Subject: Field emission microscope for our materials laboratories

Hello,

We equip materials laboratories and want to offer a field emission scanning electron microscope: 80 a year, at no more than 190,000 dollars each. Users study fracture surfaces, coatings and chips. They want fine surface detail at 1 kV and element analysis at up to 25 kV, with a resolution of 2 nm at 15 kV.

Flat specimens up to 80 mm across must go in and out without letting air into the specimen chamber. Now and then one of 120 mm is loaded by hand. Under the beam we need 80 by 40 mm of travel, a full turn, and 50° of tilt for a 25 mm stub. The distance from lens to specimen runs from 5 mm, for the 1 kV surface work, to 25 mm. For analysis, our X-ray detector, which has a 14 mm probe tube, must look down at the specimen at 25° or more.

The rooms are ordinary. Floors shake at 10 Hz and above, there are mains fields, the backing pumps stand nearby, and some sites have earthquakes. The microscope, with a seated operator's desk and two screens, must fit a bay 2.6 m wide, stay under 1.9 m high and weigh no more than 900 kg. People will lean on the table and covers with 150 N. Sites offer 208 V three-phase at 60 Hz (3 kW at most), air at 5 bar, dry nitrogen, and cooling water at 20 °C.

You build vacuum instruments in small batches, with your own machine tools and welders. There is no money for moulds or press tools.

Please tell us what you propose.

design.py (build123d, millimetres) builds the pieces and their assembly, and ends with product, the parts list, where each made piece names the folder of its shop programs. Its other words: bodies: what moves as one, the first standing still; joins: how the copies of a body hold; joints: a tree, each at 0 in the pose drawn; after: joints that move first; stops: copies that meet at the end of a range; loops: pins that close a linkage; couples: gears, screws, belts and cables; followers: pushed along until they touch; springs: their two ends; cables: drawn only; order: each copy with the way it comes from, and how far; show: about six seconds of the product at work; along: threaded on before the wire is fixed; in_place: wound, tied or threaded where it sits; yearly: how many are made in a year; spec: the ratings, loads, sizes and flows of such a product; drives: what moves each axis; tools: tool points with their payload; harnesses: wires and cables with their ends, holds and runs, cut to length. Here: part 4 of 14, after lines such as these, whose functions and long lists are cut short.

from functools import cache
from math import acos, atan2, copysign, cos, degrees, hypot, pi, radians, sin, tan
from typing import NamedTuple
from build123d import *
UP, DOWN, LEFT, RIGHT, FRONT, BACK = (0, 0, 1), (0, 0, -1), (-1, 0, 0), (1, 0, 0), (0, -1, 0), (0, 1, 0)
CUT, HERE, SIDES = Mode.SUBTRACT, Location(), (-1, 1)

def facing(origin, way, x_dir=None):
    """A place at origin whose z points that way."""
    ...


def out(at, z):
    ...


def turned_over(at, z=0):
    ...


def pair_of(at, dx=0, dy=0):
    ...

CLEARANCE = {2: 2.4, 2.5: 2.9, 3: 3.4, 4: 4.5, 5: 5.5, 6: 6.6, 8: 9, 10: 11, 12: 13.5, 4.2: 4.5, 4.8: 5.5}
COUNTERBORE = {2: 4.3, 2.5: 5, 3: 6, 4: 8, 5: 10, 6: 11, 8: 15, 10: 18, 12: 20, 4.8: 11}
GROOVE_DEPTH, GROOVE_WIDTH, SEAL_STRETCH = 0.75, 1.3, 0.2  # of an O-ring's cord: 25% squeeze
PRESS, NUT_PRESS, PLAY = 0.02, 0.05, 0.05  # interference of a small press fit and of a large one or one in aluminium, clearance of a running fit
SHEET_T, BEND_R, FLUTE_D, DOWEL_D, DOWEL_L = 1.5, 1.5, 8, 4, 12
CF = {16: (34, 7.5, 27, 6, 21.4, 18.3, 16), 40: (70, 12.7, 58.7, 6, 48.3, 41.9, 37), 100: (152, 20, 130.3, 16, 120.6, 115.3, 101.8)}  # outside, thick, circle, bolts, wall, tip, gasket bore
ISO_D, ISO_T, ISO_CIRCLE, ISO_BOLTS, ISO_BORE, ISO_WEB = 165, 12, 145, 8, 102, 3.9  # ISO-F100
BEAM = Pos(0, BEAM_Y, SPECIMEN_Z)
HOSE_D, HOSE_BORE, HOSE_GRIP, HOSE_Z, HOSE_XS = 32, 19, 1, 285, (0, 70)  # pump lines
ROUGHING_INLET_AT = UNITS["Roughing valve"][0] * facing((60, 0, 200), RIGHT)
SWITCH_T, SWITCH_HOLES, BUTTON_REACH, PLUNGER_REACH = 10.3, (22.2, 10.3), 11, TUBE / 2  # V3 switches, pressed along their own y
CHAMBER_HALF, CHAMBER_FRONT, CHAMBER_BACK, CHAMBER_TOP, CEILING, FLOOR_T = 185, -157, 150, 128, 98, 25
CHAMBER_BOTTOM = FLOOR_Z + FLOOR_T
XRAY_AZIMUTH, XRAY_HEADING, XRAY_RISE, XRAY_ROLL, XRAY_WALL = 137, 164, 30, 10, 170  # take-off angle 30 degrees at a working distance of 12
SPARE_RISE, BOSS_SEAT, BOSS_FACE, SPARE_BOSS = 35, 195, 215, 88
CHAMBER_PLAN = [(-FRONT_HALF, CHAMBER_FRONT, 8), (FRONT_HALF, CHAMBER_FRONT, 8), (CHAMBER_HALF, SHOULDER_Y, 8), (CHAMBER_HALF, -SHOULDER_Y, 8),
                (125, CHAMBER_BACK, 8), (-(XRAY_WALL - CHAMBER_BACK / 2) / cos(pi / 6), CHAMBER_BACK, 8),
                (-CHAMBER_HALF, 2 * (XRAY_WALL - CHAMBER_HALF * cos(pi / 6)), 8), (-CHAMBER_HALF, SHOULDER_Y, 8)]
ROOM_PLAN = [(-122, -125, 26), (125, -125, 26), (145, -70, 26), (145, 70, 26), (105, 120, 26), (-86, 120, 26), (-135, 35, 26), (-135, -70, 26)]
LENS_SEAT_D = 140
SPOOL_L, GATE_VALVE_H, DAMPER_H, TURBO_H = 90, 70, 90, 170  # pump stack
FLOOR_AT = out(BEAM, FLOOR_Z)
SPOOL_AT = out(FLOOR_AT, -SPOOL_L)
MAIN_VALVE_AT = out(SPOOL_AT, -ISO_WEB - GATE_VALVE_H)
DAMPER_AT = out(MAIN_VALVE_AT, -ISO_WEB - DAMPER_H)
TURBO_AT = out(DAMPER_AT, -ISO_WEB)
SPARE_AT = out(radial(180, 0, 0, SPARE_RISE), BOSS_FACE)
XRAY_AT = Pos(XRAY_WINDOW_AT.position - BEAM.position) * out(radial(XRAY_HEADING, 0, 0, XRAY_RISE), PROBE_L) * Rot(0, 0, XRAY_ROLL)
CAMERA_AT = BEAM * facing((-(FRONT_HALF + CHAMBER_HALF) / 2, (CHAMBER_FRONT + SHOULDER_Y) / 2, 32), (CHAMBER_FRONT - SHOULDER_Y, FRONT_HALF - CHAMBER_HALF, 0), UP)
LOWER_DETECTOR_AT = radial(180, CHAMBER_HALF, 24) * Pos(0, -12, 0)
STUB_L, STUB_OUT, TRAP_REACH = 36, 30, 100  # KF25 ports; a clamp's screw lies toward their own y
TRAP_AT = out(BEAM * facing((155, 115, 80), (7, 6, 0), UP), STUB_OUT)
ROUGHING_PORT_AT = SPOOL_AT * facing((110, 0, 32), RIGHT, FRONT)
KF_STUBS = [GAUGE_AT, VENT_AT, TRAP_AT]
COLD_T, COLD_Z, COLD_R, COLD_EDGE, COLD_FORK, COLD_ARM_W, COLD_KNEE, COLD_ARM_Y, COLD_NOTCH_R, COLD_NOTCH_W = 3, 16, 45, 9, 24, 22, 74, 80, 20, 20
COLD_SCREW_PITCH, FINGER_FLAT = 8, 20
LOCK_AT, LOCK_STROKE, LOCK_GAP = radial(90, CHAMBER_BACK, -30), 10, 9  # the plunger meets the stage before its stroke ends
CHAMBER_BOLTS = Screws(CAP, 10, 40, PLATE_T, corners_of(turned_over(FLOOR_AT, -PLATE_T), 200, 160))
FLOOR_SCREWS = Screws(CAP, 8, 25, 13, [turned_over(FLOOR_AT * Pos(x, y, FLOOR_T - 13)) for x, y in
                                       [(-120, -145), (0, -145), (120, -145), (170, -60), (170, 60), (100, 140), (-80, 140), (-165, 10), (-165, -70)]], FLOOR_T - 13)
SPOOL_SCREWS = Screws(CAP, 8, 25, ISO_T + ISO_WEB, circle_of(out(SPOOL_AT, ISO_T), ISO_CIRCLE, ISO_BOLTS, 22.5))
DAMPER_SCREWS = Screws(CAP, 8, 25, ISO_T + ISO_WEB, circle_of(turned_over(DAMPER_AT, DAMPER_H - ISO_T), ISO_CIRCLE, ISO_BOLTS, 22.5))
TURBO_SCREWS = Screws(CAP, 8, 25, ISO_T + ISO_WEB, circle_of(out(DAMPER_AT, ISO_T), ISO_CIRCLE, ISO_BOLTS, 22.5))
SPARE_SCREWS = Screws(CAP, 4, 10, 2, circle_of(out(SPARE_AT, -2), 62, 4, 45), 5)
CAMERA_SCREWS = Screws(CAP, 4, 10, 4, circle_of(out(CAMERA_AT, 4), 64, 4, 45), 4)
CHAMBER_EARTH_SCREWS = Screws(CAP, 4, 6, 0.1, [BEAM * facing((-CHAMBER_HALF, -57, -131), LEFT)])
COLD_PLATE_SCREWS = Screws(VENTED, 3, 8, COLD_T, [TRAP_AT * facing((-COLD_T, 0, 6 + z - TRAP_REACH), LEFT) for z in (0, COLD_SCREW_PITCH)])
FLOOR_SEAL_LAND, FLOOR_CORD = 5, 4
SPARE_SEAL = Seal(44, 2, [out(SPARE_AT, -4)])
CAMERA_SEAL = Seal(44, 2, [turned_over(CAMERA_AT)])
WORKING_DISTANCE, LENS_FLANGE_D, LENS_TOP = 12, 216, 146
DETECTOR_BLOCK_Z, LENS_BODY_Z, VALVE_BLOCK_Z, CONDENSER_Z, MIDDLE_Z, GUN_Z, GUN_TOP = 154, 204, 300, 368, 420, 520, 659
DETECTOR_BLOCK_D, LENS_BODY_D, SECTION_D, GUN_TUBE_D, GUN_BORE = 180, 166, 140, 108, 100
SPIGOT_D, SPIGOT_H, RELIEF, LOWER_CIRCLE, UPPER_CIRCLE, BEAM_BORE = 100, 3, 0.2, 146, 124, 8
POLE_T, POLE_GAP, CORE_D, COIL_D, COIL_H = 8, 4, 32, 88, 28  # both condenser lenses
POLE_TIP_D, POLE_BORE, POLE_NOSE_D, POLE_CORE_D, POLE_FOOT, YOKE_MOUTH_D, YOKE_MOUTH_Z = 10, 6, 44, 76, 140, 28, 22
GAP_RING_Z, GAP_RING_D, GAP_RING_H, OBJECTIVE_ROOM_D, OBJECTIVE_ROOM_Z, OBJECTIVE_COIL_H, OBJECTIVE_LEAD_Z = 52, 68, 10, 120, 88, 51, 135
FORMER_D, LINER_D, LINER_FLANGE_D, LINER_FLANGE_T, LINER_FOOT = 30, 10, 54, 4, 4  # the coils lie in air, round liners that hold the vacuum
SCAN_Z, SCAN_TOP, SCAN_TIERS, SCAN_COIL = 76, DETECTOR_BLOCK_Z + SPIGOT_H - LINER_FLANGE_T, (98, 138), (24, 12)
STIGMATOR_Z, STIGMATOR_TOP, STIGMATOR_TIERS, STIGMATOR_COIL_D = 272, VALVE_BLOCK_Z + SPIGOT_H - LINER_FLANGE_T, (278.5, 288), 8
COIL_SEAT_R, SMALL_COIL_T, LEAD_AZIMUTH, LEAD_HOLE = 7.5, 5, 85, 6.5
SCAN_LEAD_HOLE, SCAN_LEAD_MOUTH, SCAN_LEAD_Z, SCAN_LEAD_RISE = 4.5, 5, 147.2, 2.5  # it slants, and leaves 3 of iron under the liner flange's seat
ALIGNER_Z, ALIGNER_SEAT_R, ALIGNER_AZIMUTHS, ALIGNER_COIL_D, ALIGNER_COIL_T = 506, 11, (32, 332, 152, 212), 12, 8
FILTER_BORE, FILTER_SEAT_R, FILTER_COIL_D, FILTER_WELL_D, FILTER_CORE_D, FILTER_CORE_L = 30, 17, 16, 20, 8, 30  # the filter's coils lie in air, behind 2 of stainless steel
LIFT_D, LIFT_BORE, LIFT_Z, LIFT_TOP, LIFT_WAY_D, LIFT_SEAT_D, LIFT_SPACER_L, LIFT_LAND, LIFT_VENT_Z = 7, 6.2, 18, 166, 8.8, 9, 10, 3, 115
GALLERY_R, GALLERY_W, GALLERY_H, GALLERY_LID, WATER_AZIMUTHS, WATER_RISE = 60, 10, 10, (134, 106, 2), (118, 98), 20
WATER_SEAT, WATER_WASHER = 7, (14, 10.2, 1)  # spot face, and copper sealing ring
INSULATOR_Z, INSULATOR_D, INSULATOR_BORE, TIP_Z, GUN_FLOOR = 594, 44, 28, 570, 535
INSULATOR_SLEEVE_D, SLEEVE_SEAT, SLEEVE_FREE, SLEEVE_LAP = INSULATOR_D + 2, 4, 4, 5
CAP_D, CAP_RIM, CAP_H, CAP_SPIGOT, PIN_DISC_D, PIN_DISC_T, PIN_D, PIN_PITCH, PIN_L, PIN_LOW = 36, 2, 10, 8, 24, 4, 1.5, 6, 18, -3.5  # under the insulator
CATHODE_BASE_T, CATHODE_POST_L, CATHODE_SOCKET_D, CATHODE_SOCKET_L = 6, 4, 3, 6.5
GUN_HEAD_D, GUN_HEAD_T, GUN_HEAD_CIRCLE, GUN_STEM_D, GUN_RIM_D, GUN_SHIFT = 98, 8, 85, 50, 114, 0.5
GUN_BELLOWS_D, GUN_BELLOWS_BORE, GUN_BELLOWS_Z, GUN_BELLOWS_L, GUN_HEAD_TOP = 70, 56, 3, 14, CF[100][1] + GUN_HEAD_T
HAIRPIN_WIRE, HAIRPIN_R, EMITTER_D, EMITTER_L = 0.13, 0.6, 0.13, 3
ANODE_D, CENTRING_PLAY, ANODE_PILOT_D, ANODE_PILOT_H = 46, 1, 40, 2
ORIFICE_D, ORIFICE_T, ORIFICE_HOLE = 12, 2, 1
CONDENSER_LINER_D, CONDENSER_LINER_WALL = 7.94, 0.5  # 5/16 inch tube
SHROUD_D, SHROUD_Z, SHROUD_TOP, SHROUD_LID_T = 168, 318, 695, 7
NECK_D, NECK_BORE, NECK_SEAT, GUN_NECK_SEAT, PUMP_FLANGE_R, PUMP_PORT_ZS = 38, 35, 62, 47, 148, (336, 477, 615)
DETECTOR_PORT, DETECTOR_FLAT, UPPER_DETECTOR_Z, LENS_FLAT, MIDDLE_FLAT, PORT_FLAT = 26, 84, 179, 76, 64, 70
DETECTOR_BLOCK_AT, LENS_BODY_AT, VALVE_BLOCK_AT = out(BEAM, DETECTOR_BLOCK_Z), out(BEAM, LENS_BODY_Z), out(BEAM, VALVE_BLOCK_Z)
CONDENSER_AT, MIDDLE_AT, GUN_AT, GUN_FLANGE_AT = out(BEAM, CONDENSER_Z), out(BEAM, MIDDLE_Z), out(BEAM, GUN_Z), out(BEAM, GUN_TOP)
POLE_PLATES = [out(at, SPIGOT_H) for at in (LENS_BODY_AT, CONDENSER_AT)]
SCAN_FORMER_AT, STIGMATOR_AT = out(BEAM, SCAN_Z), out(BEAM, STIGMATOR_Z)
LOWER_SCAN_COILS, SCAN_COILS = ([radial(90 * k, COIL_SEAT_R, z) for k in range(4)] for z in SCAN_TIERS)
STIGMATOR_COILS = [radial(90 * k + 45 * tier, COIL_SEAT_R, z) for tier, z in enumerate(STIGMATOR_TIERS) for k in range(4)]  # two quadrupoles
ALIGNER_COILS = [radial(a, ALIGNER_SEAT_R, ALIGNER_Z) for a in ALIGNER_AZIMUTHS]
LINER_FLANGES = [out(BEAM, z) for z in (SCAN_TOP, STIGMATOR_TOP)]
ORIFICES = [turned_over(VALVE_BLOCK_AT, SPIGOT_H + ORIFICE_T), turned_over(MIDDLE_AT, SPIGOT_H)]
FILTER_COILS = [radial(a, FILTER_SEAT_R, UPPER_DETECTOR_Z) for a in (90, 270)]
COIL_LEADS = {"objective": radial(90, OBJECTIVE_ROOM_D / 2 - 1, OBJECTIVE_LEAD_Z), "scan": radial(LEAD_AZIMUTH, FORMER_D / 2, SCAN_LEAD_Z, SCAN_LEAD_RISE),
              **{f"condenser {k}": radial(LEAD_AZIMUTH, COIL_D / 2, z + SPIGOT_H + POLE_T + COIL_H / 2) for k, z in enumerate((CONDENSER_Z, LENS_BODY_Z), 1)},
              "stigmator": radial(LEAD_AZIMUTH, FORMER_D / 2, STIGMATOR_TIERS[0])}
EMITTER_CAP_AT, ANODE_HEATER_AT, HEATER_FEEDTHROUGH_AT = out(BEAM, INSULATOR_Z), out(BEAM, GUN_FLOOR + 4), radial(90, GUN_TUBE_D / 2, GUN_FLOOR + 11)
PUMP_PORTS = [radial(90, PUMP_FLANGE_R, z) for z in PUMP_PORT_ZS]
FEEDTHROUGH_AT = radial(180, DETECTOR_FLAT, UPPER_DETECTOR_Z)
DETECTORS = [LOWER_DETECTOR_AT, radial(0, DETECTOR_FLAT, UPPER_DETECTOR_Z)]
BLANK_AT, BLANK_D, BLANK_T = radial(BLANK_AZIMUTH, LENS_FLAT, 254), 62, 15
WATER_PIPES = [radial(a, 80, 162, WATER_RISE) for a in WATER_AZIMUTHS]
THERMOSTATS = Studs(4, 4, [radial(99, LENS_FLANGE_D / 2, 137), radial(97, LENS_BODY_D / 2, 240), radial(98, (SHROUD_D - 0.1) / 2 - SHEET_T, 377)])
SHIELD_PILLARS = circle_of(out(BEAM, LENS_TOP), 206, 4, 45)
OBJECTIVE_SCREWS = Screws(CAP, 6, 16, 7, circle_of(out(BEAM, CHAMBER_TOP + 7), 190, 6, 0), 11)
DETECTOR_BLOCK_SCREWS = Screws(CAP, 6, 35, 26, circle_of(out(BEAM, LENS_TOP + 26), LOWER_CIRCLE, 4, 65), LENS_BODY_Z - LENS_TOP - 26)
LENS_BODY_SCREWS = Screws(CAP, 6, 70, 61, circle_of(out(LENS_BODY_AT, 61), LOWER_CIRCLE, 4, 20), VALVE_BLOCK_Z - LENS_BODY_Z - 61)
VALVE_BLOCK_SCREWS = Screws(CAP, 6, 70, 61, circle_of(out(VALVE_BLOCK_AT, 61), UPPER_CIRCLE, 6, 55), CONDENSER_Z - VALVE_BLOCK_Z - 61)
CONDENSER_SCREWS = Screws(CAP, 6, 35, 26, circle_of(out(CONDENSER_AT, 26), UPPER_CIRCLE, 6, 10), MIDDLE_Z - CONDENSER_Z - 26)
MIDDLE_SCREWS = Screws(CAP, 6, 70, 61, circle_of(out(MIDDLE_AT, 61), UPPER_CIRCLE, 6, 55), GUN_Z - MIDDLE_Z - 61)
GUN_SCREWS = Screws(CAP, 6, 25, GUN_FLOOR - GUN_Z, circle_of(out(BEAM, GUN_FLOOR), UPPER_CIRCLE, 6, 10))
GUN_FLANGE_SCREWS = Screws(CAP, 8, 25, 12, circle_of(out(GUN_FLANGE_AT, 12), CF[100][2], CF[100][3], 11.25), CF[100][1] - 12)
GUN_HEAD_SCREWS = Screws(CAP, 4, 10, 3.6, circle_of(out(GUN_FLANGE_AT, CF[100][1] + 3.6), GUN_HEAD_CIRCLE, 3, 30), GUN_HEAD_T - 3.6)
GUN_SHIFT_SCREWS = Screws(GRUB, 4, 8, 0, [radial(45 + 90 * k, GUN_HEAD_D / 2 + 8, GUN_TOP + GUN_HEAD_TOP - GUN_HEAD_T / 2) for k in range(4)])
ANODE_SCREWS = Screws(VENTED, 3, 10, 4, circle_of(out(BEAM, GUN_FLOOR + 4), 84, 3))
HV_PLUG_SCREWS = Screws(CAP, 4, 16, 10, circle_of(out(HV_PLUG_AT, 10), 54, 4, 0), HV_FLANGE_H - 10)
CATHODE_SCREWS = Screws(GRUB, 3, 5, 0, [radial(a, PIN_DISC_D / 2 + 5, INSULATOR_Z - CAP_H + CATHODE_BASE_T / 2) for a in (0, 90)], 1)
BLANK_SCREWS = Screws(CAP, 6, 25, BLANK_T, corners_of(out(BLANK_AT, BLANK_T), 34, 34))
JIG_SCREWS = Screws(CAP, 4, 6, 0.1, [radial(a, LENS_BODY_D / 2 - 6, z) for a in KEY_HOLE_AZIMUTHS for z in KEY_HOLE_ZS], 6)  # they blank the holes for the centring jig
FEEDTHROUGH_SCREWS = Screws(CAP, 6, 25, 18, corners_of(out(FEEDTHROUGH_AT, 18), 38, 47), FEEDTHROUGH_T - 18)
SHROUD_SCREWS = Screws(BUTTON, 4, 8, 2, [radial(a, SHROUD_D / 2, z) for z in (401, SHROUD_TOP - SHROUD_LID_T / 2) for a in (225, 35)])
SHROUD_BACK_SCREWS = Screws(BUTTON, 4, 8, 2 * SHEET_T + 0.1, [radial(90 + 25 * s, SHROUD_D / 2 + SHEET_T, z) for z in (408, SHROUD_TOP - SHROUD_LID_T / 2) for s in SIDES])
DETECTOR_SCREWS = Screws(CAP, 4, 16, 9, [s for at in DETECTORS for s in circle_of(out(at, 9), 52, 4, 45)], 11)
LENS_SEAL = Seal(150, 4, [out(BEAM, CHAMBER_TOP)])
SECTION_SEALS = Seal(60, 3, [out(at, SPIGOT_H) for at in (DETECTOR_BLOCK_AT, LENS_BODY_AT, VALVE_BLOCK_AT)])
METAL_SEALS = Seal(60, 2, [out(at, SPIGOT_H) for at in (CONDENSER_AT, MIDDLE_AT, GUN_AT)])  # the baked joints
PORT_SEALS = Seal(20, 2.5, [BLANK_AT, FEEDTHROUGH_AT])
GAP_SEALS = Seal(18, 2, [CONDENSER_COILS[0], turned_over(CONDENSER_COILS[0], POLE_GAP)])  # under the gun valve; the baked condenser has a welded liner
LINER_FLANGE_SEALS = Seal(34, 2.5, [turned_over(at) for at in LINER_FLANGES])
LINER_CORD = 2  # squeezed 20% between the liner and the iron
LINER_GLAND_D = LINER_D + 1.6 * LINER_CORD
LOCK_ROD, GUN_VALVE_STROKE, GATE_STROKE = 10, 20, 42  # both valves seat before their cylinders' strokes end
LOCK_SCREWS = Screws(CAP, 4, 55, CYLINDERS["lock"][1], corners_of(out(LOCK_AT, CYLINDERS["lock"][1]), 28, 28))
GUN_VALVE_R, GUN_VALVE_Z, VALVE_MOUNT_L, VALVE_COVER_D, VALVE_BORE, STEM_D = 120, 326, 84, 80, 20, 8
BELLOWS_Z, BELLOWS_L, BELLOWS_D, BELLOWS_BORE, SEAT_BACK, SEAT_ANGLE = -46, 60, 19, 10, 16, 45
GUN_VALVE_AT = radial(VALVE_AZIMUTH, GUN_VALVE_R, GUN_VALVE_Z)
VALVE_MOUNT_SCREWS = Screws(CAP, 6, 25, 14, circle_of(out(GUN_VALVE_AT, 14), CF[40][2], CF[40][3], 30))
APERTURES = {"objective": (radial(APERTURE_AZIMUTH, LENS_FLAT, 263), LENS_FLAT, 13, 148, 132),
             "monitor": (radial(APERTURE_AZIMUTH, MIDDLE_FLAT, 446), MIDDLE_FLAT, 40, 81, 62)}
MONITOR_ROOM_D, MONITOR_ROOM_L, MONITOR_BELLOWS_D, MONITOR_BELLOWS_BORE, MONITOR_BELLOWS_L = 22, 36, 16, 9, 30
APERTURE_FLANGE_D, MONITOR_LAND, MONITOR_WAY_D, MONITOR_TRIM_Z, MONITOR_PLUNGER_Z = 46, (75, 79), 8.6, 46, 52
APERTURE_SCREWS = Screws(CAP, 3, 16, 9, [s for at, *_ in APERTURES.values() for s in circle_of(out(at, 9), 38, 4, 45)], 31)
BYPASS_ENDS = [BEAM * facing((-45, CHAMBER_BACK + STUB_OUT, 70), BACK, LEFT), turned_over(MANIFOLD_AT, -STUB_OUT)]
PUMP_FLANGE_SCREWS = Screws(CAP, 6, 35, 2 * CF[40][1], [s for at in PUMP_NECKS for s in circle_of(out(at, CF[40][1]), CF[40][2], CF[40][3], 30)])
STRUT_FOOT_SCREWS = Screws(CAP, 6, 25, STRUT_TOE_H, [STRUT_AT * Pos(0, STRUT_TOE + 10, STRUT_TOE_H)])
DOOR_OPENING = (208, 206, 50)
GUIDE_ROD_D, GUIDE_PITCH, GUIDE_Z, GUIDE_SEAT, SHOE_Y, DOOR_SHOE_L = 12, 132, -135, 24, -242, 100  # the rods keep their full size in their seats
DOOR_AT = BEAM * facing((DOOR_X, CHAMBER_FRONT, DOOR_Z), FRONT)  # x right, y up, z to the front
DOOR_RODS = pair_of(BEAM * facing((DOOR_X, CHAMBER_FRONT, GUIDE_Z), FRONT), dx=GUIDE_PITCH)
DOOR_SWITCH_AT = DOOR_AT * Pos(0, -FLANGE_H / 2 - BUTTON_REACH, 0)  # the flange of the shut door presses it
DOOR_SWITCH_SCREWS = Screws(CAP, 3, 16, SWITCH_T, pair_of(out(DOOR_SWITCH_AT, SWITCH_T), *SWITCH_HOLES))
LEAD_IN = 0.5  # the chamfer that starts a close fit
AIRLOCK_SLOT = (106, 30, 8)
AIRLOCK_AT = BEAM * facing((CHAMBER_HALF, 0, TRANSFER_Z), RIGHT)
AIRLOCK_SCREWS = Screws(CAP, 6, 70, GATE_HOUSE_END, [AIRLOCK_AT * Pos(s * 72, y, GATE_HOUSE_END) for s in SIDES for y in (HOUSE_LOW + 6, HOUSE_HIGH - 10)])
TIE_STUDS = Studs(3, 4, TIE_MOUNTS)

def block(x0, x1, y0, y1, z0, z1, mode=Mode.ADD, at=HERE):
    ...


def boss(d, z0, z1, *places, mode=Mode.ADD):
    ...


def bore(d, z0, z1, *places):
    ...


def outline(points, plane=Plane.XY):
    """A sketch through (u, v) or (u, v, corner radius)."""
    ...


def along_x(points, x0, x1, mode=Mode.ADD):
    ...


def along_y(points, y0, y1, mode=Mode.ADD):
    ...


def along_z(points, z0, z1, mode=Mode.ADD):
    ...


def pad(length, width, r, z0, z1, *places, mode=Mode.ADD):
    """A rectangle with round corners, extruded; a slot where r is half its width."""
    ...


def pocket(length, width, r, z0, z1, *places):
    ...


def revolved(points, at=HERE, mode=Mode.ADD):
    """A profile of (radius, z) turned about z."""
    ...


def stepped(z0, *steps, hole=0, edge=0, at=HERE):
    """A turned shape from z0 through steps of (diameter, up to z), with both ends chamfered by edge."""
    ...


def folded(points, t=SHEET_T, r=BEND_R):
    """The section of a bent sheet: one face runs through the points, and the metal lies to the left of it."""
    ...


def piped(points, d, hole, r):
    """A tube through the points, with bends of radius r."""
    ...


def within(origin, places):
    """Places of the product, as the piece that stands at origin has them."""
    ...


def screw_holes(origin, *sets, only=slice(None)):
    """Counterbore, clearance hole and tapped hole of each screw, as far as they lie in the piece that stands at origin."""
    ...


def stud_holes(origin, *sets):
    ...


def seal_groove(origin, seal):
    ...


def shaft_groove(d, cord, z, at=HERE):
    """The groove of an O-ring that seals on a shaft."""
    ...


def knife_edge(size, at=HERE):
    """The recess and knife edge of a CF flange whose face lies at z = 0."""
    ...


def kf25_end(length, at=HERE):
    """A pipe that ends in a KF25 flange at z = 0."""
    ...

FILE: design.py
# ---- Specimen chamber and pump stack
def make_chamber():
    """It is lifted by a sling through the lens seat and the door opening."""
    with BuildPart() as chamber:
        along_z(CHAMBER_PLAN, CHAMBER_BOTTOM, CHAMBER_TOP)
        chamfer(chamber.edges().group_by(Axis.Z)[-1], 3)
        along_z(ROOM_PLAN, CHAMBER_BOTTOM, CEILING, CUT)
        bore(LENS_SEAT_D, CEILING, CHAMBER_TOP)
        door, airlock, spare, xray, camera, detector, lock = within(BEAM, [DOOR_AT, AIRLOCK_AT, SPARE_AT, XRAY_AT, CAMERA_AT, LOWER_DETECTOR_AT, LOCK_AT])
        pocket(*DOOR_OPENING, -70, 0, door)
        pocket(*AIRLOCK_SLOT, -50, 0, airlock)
        block(-SPARE_BOSS, SPARE_BOSS, -SPARE_BOSS / 2, SPARE_BOSS / 2, BOSS_SEAT - BOSS_FACE, 30, CUT, spare)
        bore(36, -85, 0, spare)
        bore(NECK_D + 0.1, NECK_SEAT - GUN_VALVE_R, 0, xray)  # the X-ray port is a CF40 neck like the gun valve's
        bore(20, -110, 0, xray)
        bore(24, -75, 0, camera)
        bore(DETECTOR_PORT, -60, 0, detector)
        bore(LOCK_ROD + 0.1, -40, 0, lock)
        bore(LOCK_ROD + 3.2, -2.6, 0, lock)
        bore(GUIDE_ROD_D, -GUIDE_SEAT, 0, *within(BEAM, DOOR_RODS))
        for at in within(BEAM, KF_STUBS + BYPASS_ENDS[:1]):
            bore(HOSE_BORE + 0.1, -STUB_L, 0, at)
            bore(HOSE_BORE - 3, -STUB_L - 45, 0, at)
        seal_groove(BEAM, LENS_SEAL)
        screw_holes(BEAM, FLOOR_SCREWS, CAMERA_SCREWS, OBJECTIVE_SCREWS, DETECTOR_SCREWS, AIRLOCK_SCREWS, LOCK_SCREWS, DOOR_SWITCH_SCREWS, CHAMBER_EARTH_SCREWS, STRUT_FOOT_SCREWS)
        stud_holes(BEAM, TIE_STUDS)
    return chamber.part


def round_the_room(land):
    with BuildSketch() as sketch:
        add(outline(ROOM_PLAN))
        offset(amount=land)
    return sketch.sketch


def make_chamber_floor():
    with BuildPart() as floor:
        along_z(CHAMBER_PLAN, 0, FLOOR_T)
        with BuildSketch(Plane.XY.offset(FLOOR_T)):
            add(round_the_room(FLOOR_SEAL_LAND + GROOVE_WIDTH * FLOOR_CORD))
            add(round_the_room(FLOOR_SEAL_LAND), mode=CUT)
        extrude(amount=GROOVE_DEPTH * FLOOR_CORD, dir=DOWN, mode=CUT)
        bore(ISO_BORE, 0, FLOOR_T)
        bore(ISO_BORE + 6.1, 0, 8)
        screw_holes(FLOOR_AT, FLOOR_SCREWS, CHAMBER_BOLTS)
    return floor.part


def make_floor_seal():
    way = round_the_room(FLOOR_SEAL_LAND + FLOOR_CORD / 2).wire()
    with BuildPart() as seal:
        with BuildSketch(Plane(way @ 0, z_dir=way % 0)):
            Circle(FLOOR_CORD / 2)
        sweep(path=way)
    return seal.part


def make_pump_spool():
    """Its lower end is an ISO-F100 flange."""
    with BuildPart() as spool:
        stepped(0, (ISO_D, ISO_T), (ISO_BORE + 6, SPOOL_L + 8), hole=ISO_BORE, edge=0.5)
        bore(HOSE_BORE + 0.1, -70, 0, SPOOL_AT.inverse() * ROUGHING_PORT_AT)
        screw_holes(SPOOL_AT, SPOOL_SCREWS)
    return spool.part


@cache
def make_port_stub():
    with BuildPart() as stub:
        kf25_end(STUB_L)
    return stub.part


def make_roughing_stub():
    with BuildPart() as stub:
        kf25_end(60)
    return stub.part


def make_roughing_line():
    ends = [turned_over(at, ISO_WEB) for at in (ROUGHING_PORT_AT, ROUGHING_INLET_AT)]
    a, b = (out(at, -20).position for at in ends)
    with BuildPart() as line:
        piped([a, (235, a.Y, a.Z), (235, b.Y, b.Z), b], 26, HOSE_BORE - 2, 70)
        for at in ends:
            kf25_end(24, at)
    return line.part


@cache
def make_interlock_switch(reach):
    with BuildPart() as switch:
        pad(28, 16, 2, 0, SWITCH_T)
        revolved([(0, 0), (4, 0), (4, reach - 2), (1, reach), (0, reach)], facing((0, 0, SWITCH_T / 2), BACK))
        screw_holes(DOOR_SWITCH_AT, DOOR_SWITCH_SCREWS)
    return switch.part


def make_vacuum_gauge():
    with BuildPart() as gauge:
        kf25_end(24)
        stepped(-120, (54, -70), (62, -24), edge=2)
    return gauge.part


def make_vent_valve():
    with BuildPart() as valve:
        kf25_end(24)
        pad(36, 36, 4, -54, -24)
        stepped(-92, (32, -54), edge=2)
        stepped(18, (10, 34), hole=4, at=facing((0, 0, -39), RIGHT))  # dry nitrogen
    return valve.part


def make_cold_trap():
    """A copper finger reaches from the flask into the chamber."""
    tip, flask = TRAP_REACH + ISO_WEB, facing((-13, 0, -62), RIGHT)
    with BuildPart() as trap:
        kf25_end(26)
        boss(10, -26, tip)
        block(-5, 0, -5, 5, tip - FINGER_FLAT, tip, CUT)
        revolved([(0, 0), (40, 0, 2), (40, 130, 12), (14, 130), (14, 150), (11, 150), (11, 122), (32, 122, 6), (32, 40, 6), (0, 40)], flask)
        screw_holes(turned_over(TRAP_AT, ISO_WEB), COLD_PLATE_SCREWS)
    return trap.part


def make_cold_plate():
    finger = BEAM.inverse() * out(TRAP_AT, -TRAP_REACH)
    top, arm, foot = finger.position.Z, COLD_EDGE - COLD_ARM_W, COLD_R + 3
    tab = [tuple((finger * Pos(0, y, z)).position)[:2] for y, z in ((-14, 0), (8, 0), (8, FINGER_FLAT - 0.5), (-26, FINGER_FLAT - 0.5))]
    with BuildPart() as plate:
        along_x(folded([(0, COLD_Z), (foot, COLD_Z), (COLD_KNEE, top - COLD_T), (COLD_ARM_Y, top - COLD_T)], COLD_T, COLD_T), arm, COLD_EDGE)
        along_z([(COLD_EDGE, -COLD_R, 4), (COLD_EDGE, COLD_R - 5), (-COLD_R, COLD_R - 5, 30), (-COLD_R, -COLD_R, 30)], COLD_Z, COLD_Z + COLD_T)
        along_z([(arm, COLD_ARM_Y), (tab[0][0], COLD_ARM_Y), tab[1], tab[2], (tab[3][0], COLD_ARM_Y + COLD_ARM_W), (arm, COLD_ARM_Y + COLD_ARM_W, 4)], top - COLD_T, top)
        pocket(2 * COLD_FORK, COLD_FORK, COLD_FORK / 2, 0, 2 * COLD_Z, Pos(COLD_FORK / 2, 0))
        pocket(COLD_R, COLD_NOTCH_W, 4, 0, 2 * COLD_Z, Rot(0, 0, XRAY_AZIMUTH) * Pos(COLD_NOTCH_R + COLD_R / 2, 0))
        screw_holes(BEAM, COLD_PLATE_SCREWS)
    return plate.part


@cache
def make_pump_ring():
    with BuildPart() as ring:
        stepped(-2, (ISO_BORE - 0.3, 0), (ISO_BORE + 18, ISO_WEB), (ISO_BORE - 0.3, ISO_WEB + 2), hole=ISO_BORE - 4)
    return ring.part


def make_main_valve():
    with BuildPart() as valve:
        stepped(0, (ISO_D, GATE_VALVE_H))
        block(-72, 72, 0, 200, 15, GATE_VALVE_H - 15)
        boss(60, 200, 340, facing((0, 0, GATE_VALVE_H / 2), BACK))
        bore(ISO_BORE, 0, GATE_VALVE_H)
        screw_holes(MAIN_VALVE_AT, SPOOL_SCREWS, DAMPER_SCREWS)
    return valve.part


def make_pump_damper():
    with BuildPart() as damper:
        stepped(0, (ISO_D, ISO_T), (124, DAMPER_H - ISO_T), (ISO_D, DAMPER_H), hole=ISO_BORE)
        screw_holes(DAMPER_AT, DAMPER_SCREWS, TURBO_SCREWS)
    return damper.part


def make_turbo_pump():
    with BuildPart() as pump:
        stepped(-TURBO_H, (140, -100), (124, -14), (ISO_D, 0), edge=1)
        bore(ISO_BORE, -20, 0)
        stepped(60, (HOSE_BORE, 115), hole=15, at=facing((0, 0, HOSE_Z - TURBO_AT.position.Z), BACK))
        screw_holes(TURBO_AT, TURBO_SCREWS)
    return pump.part


def port_boss(rise, wall, side):
    """A square boss that sits astride the chamber's upper edge; its face lies at z = 0."""
    s, c, half, seat = sin(radians(rise)), cos(radians(rise)), side / 2, BOSS_SEAT - BOSS_FACE
    on_top, on_wall = (CHAMBER_TOP - BOSS_SEAT * s) / c, (BOSS_SEAT * c - wall) / s
    heel = min(half, on_top + 14)
    points = [(-half, 0, 3), (half, 0, 3), *([(half, seat - 12)] if heel < half else []), (heel, seat - (heel - on_top) * c / s), (on_top, seat)]
    points += [(on_wall, seat), (-half, seat - (half + on_wall) * s / c)] if on_wall > 1 - half else [(-half, seat)]
    along_y(points, -half, half)


def make_spare_port_boss():
    with BuildPart() as port:
        port_boss(SPARE_RISE, CHAMBER_HALF, SPARE_BOSS)
        bore(36, -60, 0)
        bore(76.2, -4, 0)
        seal_groove(SPARE_AT, SPARE_SEAL)
        screw_holes(SPARE_AT, SPARE_SCREWS)
    return port.part


def make_spare_port_blank():
    with BuildPart() as blank:
        stepped(-4, (76, 3), edge=0.5)
        screw_holes(SPARE_AT, SPARE_SCREWS)
    return blank.part


def make_camera_flange():
    with BuildPart() as flange:
        stepped(0, (78, 8), (48, 12), hole=20, edge=1)
        seal_groove(CAMERA_AT, CAMERA_SEAL)
        screw_holes(CAMERA_AT, CAMERA_SCREWS)
    return flange.part


def make_chamber_camera():
    with BuildPart() as camera:
        stepped(-20, (18, 0), (20, 12), (38, 28), (32, 44), edge=1.5)
        block(-14, 14, -5, 5, 44, 50)
    return camera.part


# ---- Column
def lead_hole(origin, coil, d=LEAD_HOLE):
    bore(d, -1, LENS_FLANGE_D / 2, origin.inverse() * COIL_LEADS[coil])


def former_room(z0, z1):
    bore(LINER_D + 0.1, z0 - LINER_FOOT, z0)
    bore(LINER_GLAND_D, z0 - GROOVE_WIDTH * LINER_CORD, z0)
    bore(FORMER_D, z0, z1)
    bore(LINER_FLANGE_D, z1, z1 + LINER_FLANGE_T)


def make_objective_yoke():
    with BuildPart() as yoke:
        r = (LENS_SEAT_D - PLAY) / 2
        mouth, seat, room, ring_top = YOKE_MOUTH_D / 2, GAP_RING_D / 2, OBJECTIVE_ROOM_D / 2, GAP_RING_Z + GAP_RING_H
        revolved([(mouth, YOKE_MOUTH_Z), (mouth + 2, YOKE_MOUTH_Z), (r, OBJECTIVE_ROOM_Z - 2), (r, CHAMBER_TOP), (LENS_FLANGE_D / 2, CHAMBER_TOP),
                  (LENS_FLANGE_D / 2, LENS_TOP), (room, LENS_TOP), (room, OBJECTIVE_ROOM_Z), (seat + 4, ring_top), (seat, ring_top), (seat, GAP_RING_Z),
                  (seat - 1.5, GAP_RING_Z), (mouth, YOKE_MOUTH_Z + 2)])
        bore(3, -8, 0, *within(BEAM, SHIELD_PILLARS))
        lead_hole(BEAM, "objective")
        screw_holes(BEAM, OBJECTIVE_SCREWS, DETECTOR_BLOCK_SCREWS)
        stud_holes(BEAM, THERMOSTATS)
    return yoke.part


def make_objective_pole():
    """The inner pole stands out of the yoke, so that the field reaches the specimen. Its cone grows with the flux that it gathers."""
    shoulder, top, register, nose = DETECTOR_BLOCK_Z - RELIEF, DETECTOR_BLOCK_Z + SPIGOT_H, (OBJECTIVE_ROOM_D - PLAY) / 2, (POLE_NOSE_D - PLAY) / 2
    core, foot, spigot = POLE_CORE_D / 2, POLE_FOOT, (SPIGOT_D - PLAY) / 2
    with BuildPart() as pole:
        revolved([(POLE_BORE / 2, WORKING_DISTANCE), (POLE_TIP_D / 2, WORKING_DISTANCE), (nose, GAP_RING_Z - 2), (nose, GAP_RING_Z + GAP_RING_H + 2),
                  (core, OBJECTIVE_ROOM_Z - 4), (core, foot), (register - LEAD_IN, foot),
                  (register, foot + LEAD_IN), (register, LENS_TOP), (LENS_BODY_D / 2, LENS_TOP), (LENS_BODY_D / 2, shoulder), (spigot, shoulder),
                  (spigot, top - LEAD_IN), (spigot - LEAD_IN, top), (POLE_BORE / 2, top)])
        former_room(SCAN_Z, SCAN_TOP)
        bore(LINER_D + 0.1, LIFT_Z - 1, SCAN_Z)
        lead_hole(BEAM, "scan", SCAN_LEAD_HOLE)
        bore(SCAN_LEAD_MOUTH, 45, LENS_BODY_D / 2, BEAM.inverse() * COIL_LEADS["scan"])
        seal_groove(BEAM, SECTION_SEALS)
        screw_holes(BEAM, DETECTOR_BLOCK_SCREWS)
    return pole.part


def make_objective_gap_ring():
    """Not magnetic: it centres the pole in the yoke and shuts the coil off from the vacuum."""
    with BuildPart() as ring:
        stepped(0, (GAP_RING_D - PLAY, GAP_RING_H), hole=POLE_NOSE_D, edge=0.3)
        shaft_groove(POLE_NOSE_D, 2, GAP_RING_H / 2)
    return ring.part


def make_objective_coil():
    with BuildPart() as coil:
        stepped(0, (OBJECTIVE_ROOM_D - 2, OBJECTIVE_COIL_H), hole=POLE_CORE_D + 0.2)
    return coil.part


def coil_former(height):
    """It centres by two collars; the coils are joined in the waist between them. Its foot shuts the gland of the liner's O-ring."""
    stepped(0, (FORMER_D - PLAY, 1.2), (FORMER_D - 2, height - 1.2), (FORMER_D - PLAY, height), hole=LINER_D + 0.1, edge=0.3)


def make_scan_former():
    length, width = (size + 0.2 for size in SCAN_COIL)
    with BuildPart() as former:
        coil_former(SCAN_TOP - SCAN_Z)
        pocket(length, width, width / 2, 0, FORMER_D / 2, *within(SCAN_FORMER_AT, LOWER_SCAN_COILS + SCAN_COILS))
    return former.part


def make_stigmator_former():
    with BuildPart() as former:
        coil_former(STIGMATOR_TOP - STIGMATOR_Z)
        bore(STIGMATOR_COIL_D, 0, FORMER_D / 2, *within(STIGMATOR_AT, STIGMATOR_COILS))
    return former.part


def scan_winding():
    length, width = SCAN_COIL
    pad(length, width, width / 2, 0, SMALL_COIL_T)
    pocket(length - 8, width - 8, width / 2, 0, SMALL_COIL_T)


@cache
def make_scan_coil():
    with BuildPart() as coil:
        scan_winding()
    return coil.part


@cache
def make_lower_scan_coil():
    with BuildPart() as coil:
        scan_winding()
    return coil.part


@cache
def make_aligner_coil():
    with BuildPart() as coil:
        stepped(0, (ALIGNER_COIL_D - 0.2, ALIGNER_COIL_T), hole=4)
    return coil.part


@cache
def make_stigmator_coil():
    with BuildPart() as coil:
        stepped(0, (STIGMATOR_COIL_D - 0.2, SMALL_COIL_T), hole=3)
    return coil.part


@cache
def make_filter_coil():
    with BuildPart() as coil:
        stepped(0, (FILTER_COIL_D - 0.2, SMALL_COIL_T), hole=FILTER_CORE_D + 0.2)
    return coil.part


@cache
def make_filter_core():
    """With the electrode's field across their own, the two turn the secondary electrons to the detector and leave the beam straight."""
    with BuildPart() as core:
        boss(FILTER_CORE_D, 0, FILTER_CORE_L)
    return core.part


def make_lift_tube():
    with BuildPart() as tube:
        stepped(LIFT_Z, (LIFT_D, LIFT_TOP), hole=LIFT_BORE)
        bore(1, 0, LIFT_D, facing((0, 0, LIFT_VENT_Z), RIGHT))  # vents the room between the spacers
    return tube.part


@cache
def make_lift_spacer():
    """One end sits in the liner and the other grips the tube, so that the creepage path is long."""
    outside, inside, relief = (LIFT_SEAT_D + NUT_PRESS) / 2, LIFT_D / 2 - NUT_PRESS, 0.3
    with BuildPart() as spacer:
        revolved([(LIFT_D / 2 + relief, 0), (outside, 0), (outside, LIFT_LAND), (LIFT_SEAT_D / 2 - RELIEF, LIFT_LAND), (LIFT_SEAT_D / 2 - RELIEF, LIFT_SPACER_L),
                  (inside + relief, LIFT_SPACER_L), (inside, LIFT_SPACER_L - 2 * relief), (inside, LIFT_SPACER_L - LIFT_LAND), (LIFT_D / 2 + relief, LIFT_SPACER_L - LIFT_LAND)])
    return spacer.part


def make_liner_tube():
    top = SCAN_TOP + LINER_FLANGE_T - SCAN_Z
    with BuildPart() as tube:
        stepped(-LINER_FOOT, (LINER_D, top), hole=LIFT_WAY_D, edge=0.3)
        bore(LIFT_SEAT_D, -LINER_FOOT, LIFT_LAND - LINER_FOOT)
        bore(LIFT_SEAT_D, top - LIFT_LAND, top)
    return tube.part


def make_upper_liner():
    with BuildPart() as tube:
        stepped(-LINER_FOOT, (LINER_D, STIGMATOR_TOP + LINER_FLANGE_T - STIGMATOR_Z), hole=BEAM_BORE, edge=LEAD_IN)
    return tube.part


@cache
def make_liner_flange():
    """The next section holds it down."""
    with BuildPart() as flange:
        stepped(0, (LINER_FLANGE_D - PLAY, LINER_FLANGE_T), hole=LINER_D + 0.1, edge=0.3)
        seal_groove(LINER_FLANGES[0], LINER_FLANGE_SEALS)
    return flange.part


def column_section(d, height, hole=BEAM_BORE):
    """Each section centres and seals on the spigot of the one below."""
    stepped(0, (d, height - RELIEF), (SPIGOT_D - PLAY, height + SPIGOT_H), hole=hole, edge=0.5)
    bore(SPIGOT_D, 0, SPIGOT_H)


def side_port(origin, at, d, depth):
    """A flat for a flange, and the bore behind it."""
    at = origin.inverse() * at
    block(-PORT_FLAT / 2, PORT_FLAT / 2, -50, 50, 0, 20, CUT, at)
    bore(d, -depth, 0, at)


def coil_room():
    z = SPIGOT_H + POLE_T
    bore(SPIGOT_D, 0, z)
    revolved([(0, z), (COIL_D / 2 + 1, z), (COIL_D / 2 + 1, z + COIL_H), (CORE_D / 2, z + COIL_H), (CORE_D / 2, z + POLE_GAP), (0, z + POLE_GAP)], mode=CUT)


def neck_seat(origin, at, r, seat, hole):
    at = origin.inverse() * out(at, -r)
    bore(NECK_D + 0.1, seat, r, at)
    bore(hole, 0, seat, at)


def water_gallery():
    """The water goes once round the column, over the objective's pole."""
    inlet, outlet = WATER_AZIMUTHS
    outside, inside, lid_t = GALLERY_LID
    with BuildSketch() as gallery:
        SlotArc(Edge.make_circle(GALLERY_R, start_angle=inlet, end_angle=outlet + 360), GALLERY_W)
    extrude(gallery.sketch, GALLERY_H, dir=UP, mode=CUT)
    revolved([(inside / 2, 0), (outside / 2, 0), (outside / 2, lid_t), (inside / 2, lid_t)], mode=CUT)
    for at in within(DETECTOR_BLOCK_AT, WATER_PIPES):
        bore(10, -2, 20, at)
        bore(WATER_WASHER[0] + 1, WATER_SEAT, 20, at)
        bore(4, -18, -2, at * Pos(2.2, 0, 0))


def make_gallery_lid():
    outside, inside, t = GALLERY_LID
    with BuildPart() as lid:
        stepped(0, (outside - 0.2, t), hole=inside + 0.2)
    return lid.part


def make_detector_block():
    with BuildPart() as section:
        column_section(DETECTOR_BLOCK_D, LENS_BODY_Z - DETECTOR_BLOCK_Z, FILTER_BORE)
        side_port(DETECTOR_BLOCK_AT, FEEDTHROUGH_AT, 16, DETECTOR_FLAT)
        side_port(DETECTOR_BLOCK_AT, DETECTORS[1], DETECTOR_PORT, DETECTOR_FLAT)
        bore(FILTER_COIL_D, 0, SMALL_COIL_T / 2, *within(DETECTOR_BLOCK_AT, FILTER_COILS))
        bore(FILTER_WELL_D, SMALL_COIL_T / 2, DETECTOR_BLOCK_D / 2, *within(DETECTOR_BLOCK_AT, FILTER_COILS))
        water_gallery()
        seal_groove(DETECTOR_BLOCK_AT, SECTION_SEALS)
        seal_groove(DETECTOR_BLOCK_AT, PORT_SEALS)
        screw_holes(DETECTOR_BLOCK_AT, DETECTOR_BLOCK_SCREWS, LENS_BODY_SCREWS, FEEDTHROUGH_SCREWS, DETECTOR_SCREWS)
    return section.part


def make_lens_body():
    """The yoke of the second condenser, with the objective aperture above it."""
    with BuildPart() as section:
        column_section(LENS_BODY_D, VALVE_BLOCK_Z - LENS_BODY_Z)
        coil_room()
        former_room(STIGMATOR_Z - LENS_BODY_Z, STIGMATOR_TOP - LENS_BODY_Z)
        lead_hole(LENS_BODY_AT, "condenser 2")
        lead_hole(LENS_BODY_AT, "stigmator")
        seal_groove(LENS_BODY_AT, GAP_SEALS)
        side_port(LENS_BODY_AT, APERTURES["objective"][0], 10, LENS_FLAT + 16)
        side_port(LENS_BODY_AT, BLANK_AT, 14, LENS_FLAT)
        seal_groove(LENS_BODY_AT, SECTION_SEALS)
        seal_groove(LENS_BODY_AT, PORT_SEALS)
        screw_holes(LENS_BODY_AT, LENS_BODY_SCREWS, VALVE_BLOCK_SCREWS, BLANK_SCREWS, APERTURE_SCREWS, JIG_SCREWS)
        stud_holes(LENS_BODY_AT, THERMOSTATS)
    return section.part


@cache
def make_condenser_coil():
    with BuildPart() as coil:
        stepped(0, (COIL_D, COIL_H), hole=CORE_D + 1)
    return coil.part


@cache
def make_condenser_gap_ring():
    with BuildPart() as ring:
        stepped(0, (CORE_D, POLE_GAP), hole=BEAM_BORE)
    return ring.part


@cache
def make_pole_plate():
    with BuildPart() as plate:
        stepped(0, (SPIGOT_D + NUT_PRESS, POLE_T), hole=BEAM_BORE, edge=0.5)
        seal_groove(POLE_PLATES[0], GAP_SEALS)
    return plate.part


def make_condenser_liner():
    """Welded to pole plate and yoke, it holds the vacuum across the first condenser's gap."""
    with BuildPart() as tube:
        stepped(0, (CONDENSER_LINER_D, MIDDLE_Z - CONDENSER_Z - ORIFICE_T), hole=CONDENSER_LINER_D - 2 * CONDENSER_LINER_WALL)
    return tube.part


@cache
def make_fixed_aperture():
    """Its small hole keeps up the step in pressure between two pumped rooms; the next section holds it in its seat."""
    with BuildPart() as disc:
        stepped(0, (ORIFICE_D - PLAY, ORIFICE_T), hole=ORIFICE_HOLE)
    return disc.part

def make_valve_block():
    with BuildPart() as section:
        column_section(SECTION_D, CONDENSER_Z - VALVE_BLOCK_Z, 4)
        neck_seat(VALVE_BLOCK_AT, PUMP_PORTS[0], PUMP_FLANGE_R, NECK_SEAT, 25)
        neck_seat(VALVE_BLOCK_AT, GUN_VALVE_AT, GUN_VALVE_R, NECK_SEAT, VALVE_BORE)
        bore(VALVE_BORE, -GUN_VALVE_R - SEAT_BACK, -GUN_VALVE_R, VALVE_BLOCK_AT.inverse() * GUN_VALVE_AT)
        bore(ORIFICE_D, 0, ORIFICE_T, VALVE_BLOCK_AT.inverse() * ORIFICES[0])
        seal_groove(VALVE_BLOCK_AT, METAL_SEALS)
        screw_holes(VALVE_BLOCK_AT, VALVE_BLOCK_SCREWS, CONDENSER_SCREWS)
    return section.part


def make_condenser_yoke():
    with BuildPart() as section:
        column_section(SHROUD_D - 2 * SHEET_T - 0.1, MIDDLE_Z - CONDENSER_Z)
        coil_room()
        lead_hole(CONDENSER_AT, "condenser 1")
        bore(ORIFICE_D, 0, ORIFICE_T, CONDENSER_AT.inverse() * ORIFICES[1])
        seal_groove(CONDENSER_AT, METAL_SEALS)
        screw_holes(CONDENSER_AT, CONDENSER_SCREWS, MIDDLE_SCREWS, SHROUD_SCREWS, SHROUD_BACK_SCREWS)
        stud_holes(CONDENSER_AT, THERMOSTATS)
    return section.part


def make_middle_chamber():
    with BuildPart() as section:
        column_section(SECTION_D, GUN_Z - MIDDLE_Z)
        neck_seat(MIDDLE_AT, PUMP_PORTS[1], PUMP_FLANGE_R, NECK_SEAT, 32)
        monitor = MIDDLE_AT.inverse() * APERTURES["monitor"][0]
        bore(APERTURE_FLANGE_D, 0, 20, monitor)
        bore(MONITOR_ROOM_D, -MIDDLE_FLAT - 16, 0, monitor)
        bore(ALIGNER_COIL_D, 0, SECTION_D / 2, *within(MIDDLE_AT, ALIGNER_COILS))
        seal_groove(MIDDLE_AT, METAL_SEALS)
        screw_holes(MIDDLE_AT, MIDDLE_SCREWS, GUN_SCREWS, APERTURE_SCREWS)
    return section.part


@cache
def make_metal_seal(inside, cord):
    """As squeezed in its groove."""
    with BuildPart() as ring:
        stepped(-GROOVE_DEPTH * cord, (inside + 2 * cord + 0.2, 0), hole=inside + 0.2, edge=0.4)
    return ring.part


def cf40_neck(length):
    """A tube that ends in a CF40 flange at z = 0."""
    stepped(-length, (NECK_D, -CF[40][1]), (CF[40][0], 0), hole=NECK_BORE, edge=0.5)
    knife_edge(40)


@cache
def make_port_neck():
    with BuildPart() as neck:
        cf40_neck(PUMP_FLANGE_R - NECK_SEAT)
        screw_holes(PUMP_PORTS[0], PUMP_FLANGE_SCREWS)
    return neck.part


def make_gun_neck():
    with BuildPart() as neck:
        cf40_neck(PUMP_FLANGE_R - GUN_NECK_SEAT)
        screw_holes(PUMP_PORTS[2], PUMP_FLANGE_SCREWS)
    return neck.part


@cache
def make_valve_neck():
    with BuildPart() as neck:
        cf40_neck(GUN_VALVE_R - NECK_SEAT)
        screw_holes(GUN_VALVE_AT, VALVE_MOUNT_SCREWS)
    return neck.part


def make_gun_chamber():
    """Its top is a CF100 flange with tapped holes."""
    height, floor = GUN_TOP - GUN_Z, GUN_FLOOR - GUN_Z
    with BuildPart() as chamber:
        stepped(0, (SECTION_D, floor), (GUN_TUBE_D, height - CF[100][1]), (CF[100][0], height), hole=2, edge=0.5)
        bore(SPIGOT_D, 0, SPIGOT_H)
        bore(GUN_BORE, floor, height)
        bore(ANODE_PILOT_D, floor - ANODE_PILOT_H, floor)
        knife_edge(100, Pos(0, 0, height))
        bore(NECK_D + 0.1, 30 - PUMP_FLANGE_R, 0, GUN_AT.inverse() * PUMP_PORTS[2])
        bore(12, -10, 1, GUN_AT.inverse() * HEATER_FEEDTHROUGH_AT)
        screw_holes(GUN_AT, GUN_SCREWS, GUN_FLANGE_SCREWS, ANODE_SCREWS)
    return chamber.part


def make_second_anode():
    with BuildPart() as anode:
        pilot = (ANODE_PILOT_D - PLAY) / 2
        revolved([(10, RELIEF - ANODE_PILOT_H), (pilot, RELIEF - ANODE_PILOT_H), (pilot, 0), (47, 0), (47, 4), (24, 4), (24, 16, 5), (1, 16), (1, 13), (10, 13)])
        screw_holes(out(BEAM, GUN_FLOOR), ANODE_SCREWS)
    return anode.part


def make_gun_flange():
    """The bellows is welded to the lip of its bore; its rim carries the screws that shift the gun head."""
    with BuildPart() as flange:
        stepped(0, (CF[100][0], CF[100][1]), (GUN_RIM_D, GUN_HEAD_TOP), hole=GUN_BELLOWS_BORE, edge=0.5)
        knife_edge(100, turned_over(HERE))
        bore(GUN_BELLOWS_D + 4 * GUN_SHIFT, GUN_BELLOWS_Z, GUN_HEAD_TOP)
        bore(GUN_HEAD_D + 2 * GUN_SHIFT, CF[100][1], GUN_HEAD_TOP)
        screw_holes(GUN_FLANGE_AT, GUN_FLANGE_SCREWS, GUN_HEAD_SCREWS, GUN_SHIFT_SCREWS)
    return flange.part


def make_gun_head():
    """The air presses it onto the flange with 310 N."""
    seats, d = within(GUN_FLANGE_AT, GUN_HEAD_SCREWS.seats), GUN_HEAD_SCREWS.d
    with BuildPart() as head:
        stepped(0, (GUN_STEM_D, GUN_BELLOWS_Z + GUN_BELLOWS_L), (GUN_BELLOWS_D, CF[100][1]), (GUN_HEAD_D, GUN_HEAD_TOP), hole=INSULATOR_BORE, edge=0.5)
        bore(INSULATOR_SLEEVE_D + 0.1, 0, SLEEVE_SEAT)
        bore(CLEARANCE[d] + 2 * GUN_SHIFT, -GUN_HEAD_SCREWS.grip, 0, *seats)
        bore(COUNTERBORE[d] + 2 * GUN_SHIFT, 0, GUN_HEAD_T, *seats)
        screw_holes(GUN_FLANGE_AT, HV_PLUG_SCREWS)
    return head.part


def make_gun_bellows():
    inner, outer, folds, ring = GUN_BELLOWS_BORE / 2, GUN_BELLOWS_D / 2, 4, 1
    zs = [ring + k * (GUN_BELLOWS_L - 2 * ring) / (2 * folds) for k in range(2 * folds + 1)]
    outside = [(outer if k % 2 else inner + 2, z) for k, z in enumerate(zs)]
    with BuildPart() as bellows:
        revolved([(inner, 0), (outer, 0), (outer, ring), *outside, (outer, zs[-1]), (outer, GUN_BELLOWS_L), (inner, GUN_BELLOWS_L), *[(r - 2, z) for r, z in outside[::-1]]])
    return bellows.part


def make_insulator_sleeve():
    """Thin, and of an alloy that shrinks like the ceramic: it takes up the gun head's strain after brazing."""
    with BuildPart() as sleeve:
        stepped(-SLEEVE_FREE - SLEEVE_LAP, (INSULATOR_SLEEVE_D, SLEEVE_SEAT), hole=INSULATOR_D - 1)
        bore(INSULATOR_D + 0.1, -SLEEVE_FREE - SLEEVE_LAP, -SLEEVE_FREE)
    return sleeve.part


def make_gun_insulator():
    height = GUN_TOP - SLEEVE_FREE - INSULATOR_Z
    with BuildPart() as insulator:
        stepped(0, (INSULATOR_D, height), hole=INSULATOR_BORE, edge=0.5)
        for z in (20, 32, 44):  # ribs lengthen the creepage path
            revolved([(21, z), (27, z, 2), (27, z + 6, 2), (21, z + 6)])
    return insulator.part


def make_emitter_cap():
    """It takes the extraction voltage from the plug's ring contact to the first anode, and has the cathode's seat."""
    with BuildPart() as cap:
        stepped(-CAP_H, (CAP_D, -CAP_RIM), (INSULATOR_D, 0), (INSULATOR_BORE - 0.1, CAP_SPIGOT), hole=PIN_DISC_D - 2, edge=0.3)
        bore(PIN_DISC_D + 0.1, CAP_SPIGOT - PIN_DISC_T, CAP_SPIGOT)
        bore(PIN_DISC_D + PLAY, -CAP_H, CATHODE_BASE_T - CAP_H)
        screw_holes(EMITTER_CAP_AT, CATHODE_SCREWS)
    return cap.part


def make_pin_insulator():
    with BuildPart() as disc:
        stepped(0, (PIN_DISC_D, PIN_DISC_T), edge=0.3)
        bore(PIN_D + 0.1, 0, PIN_DISC_T, *pair_of(HERE, dx=PIN_PITCH))
    return disc.part


@cache
def make_emitter_pin():
    with BuildPart() as pin:
        boss(PIN_D, 0, PIN_L)
    return pin.part


def hairpin_way():
    """From the emitter's root: it lies between the two pins, and its bow on the emitter."""
    x, bow = (PIN_PITCH - PIN_D - HAIRPIN_WIRE) / 2, HAIRPIN_WIRE / 2 - HAIRPIN_R
    side = [(x, 0, 9), (x, 0, bow + x / tan(pi / 6))]
    return [*side, (0, 0, bow), *[(-x, y, z) for x, y, z in side[::-1]]]


def make_emitter():
    """A tungsten crystal with its axis along <310>, etched to a point of 100 nm radius, on the hairpin that the flashing current heats.
    The hairpin stands on two posts in a ceramic base, which end in spring sockets."""
    base, posts = INSULATOR_Z - CAP_H - TIP_Z - EMITTER_L, pair_of(HERE, dx=PIN_PITCH)
    top = base + CATHODE_BASE_T
    with BuildPart() as emitter:
        piped(hairpin_way(), HAIRPIN_WIRE, 0, HAIRPIN_R)
        revolved([(0, -EMITTER_L), (EMITTER_D / 2, 0.4 - EMITTER_L), (EMITTER_D / 2, HAIRPIN_WIRE / 2), (0, HAIRPIN_WIRE / 2)])
        boss(PIN_D + HAIRPIN_WIRE, base - CATHODE_POST_L, base, *posts)
        stepped(base, (PIN_DISC_D, top), edge=0.3)
        boss(CATHODE_SOCKET_D, top, top + CATHODE_SOCKET_L, *posts)
        bore(PIN_D, top, top + CATHODE_SOCKET_L, *posts)
        bore(4, base, top, *pair_of(HERE, dy=PIN_DISC_D / 2))  # the room behind it is pumped through these
    return emitter.part
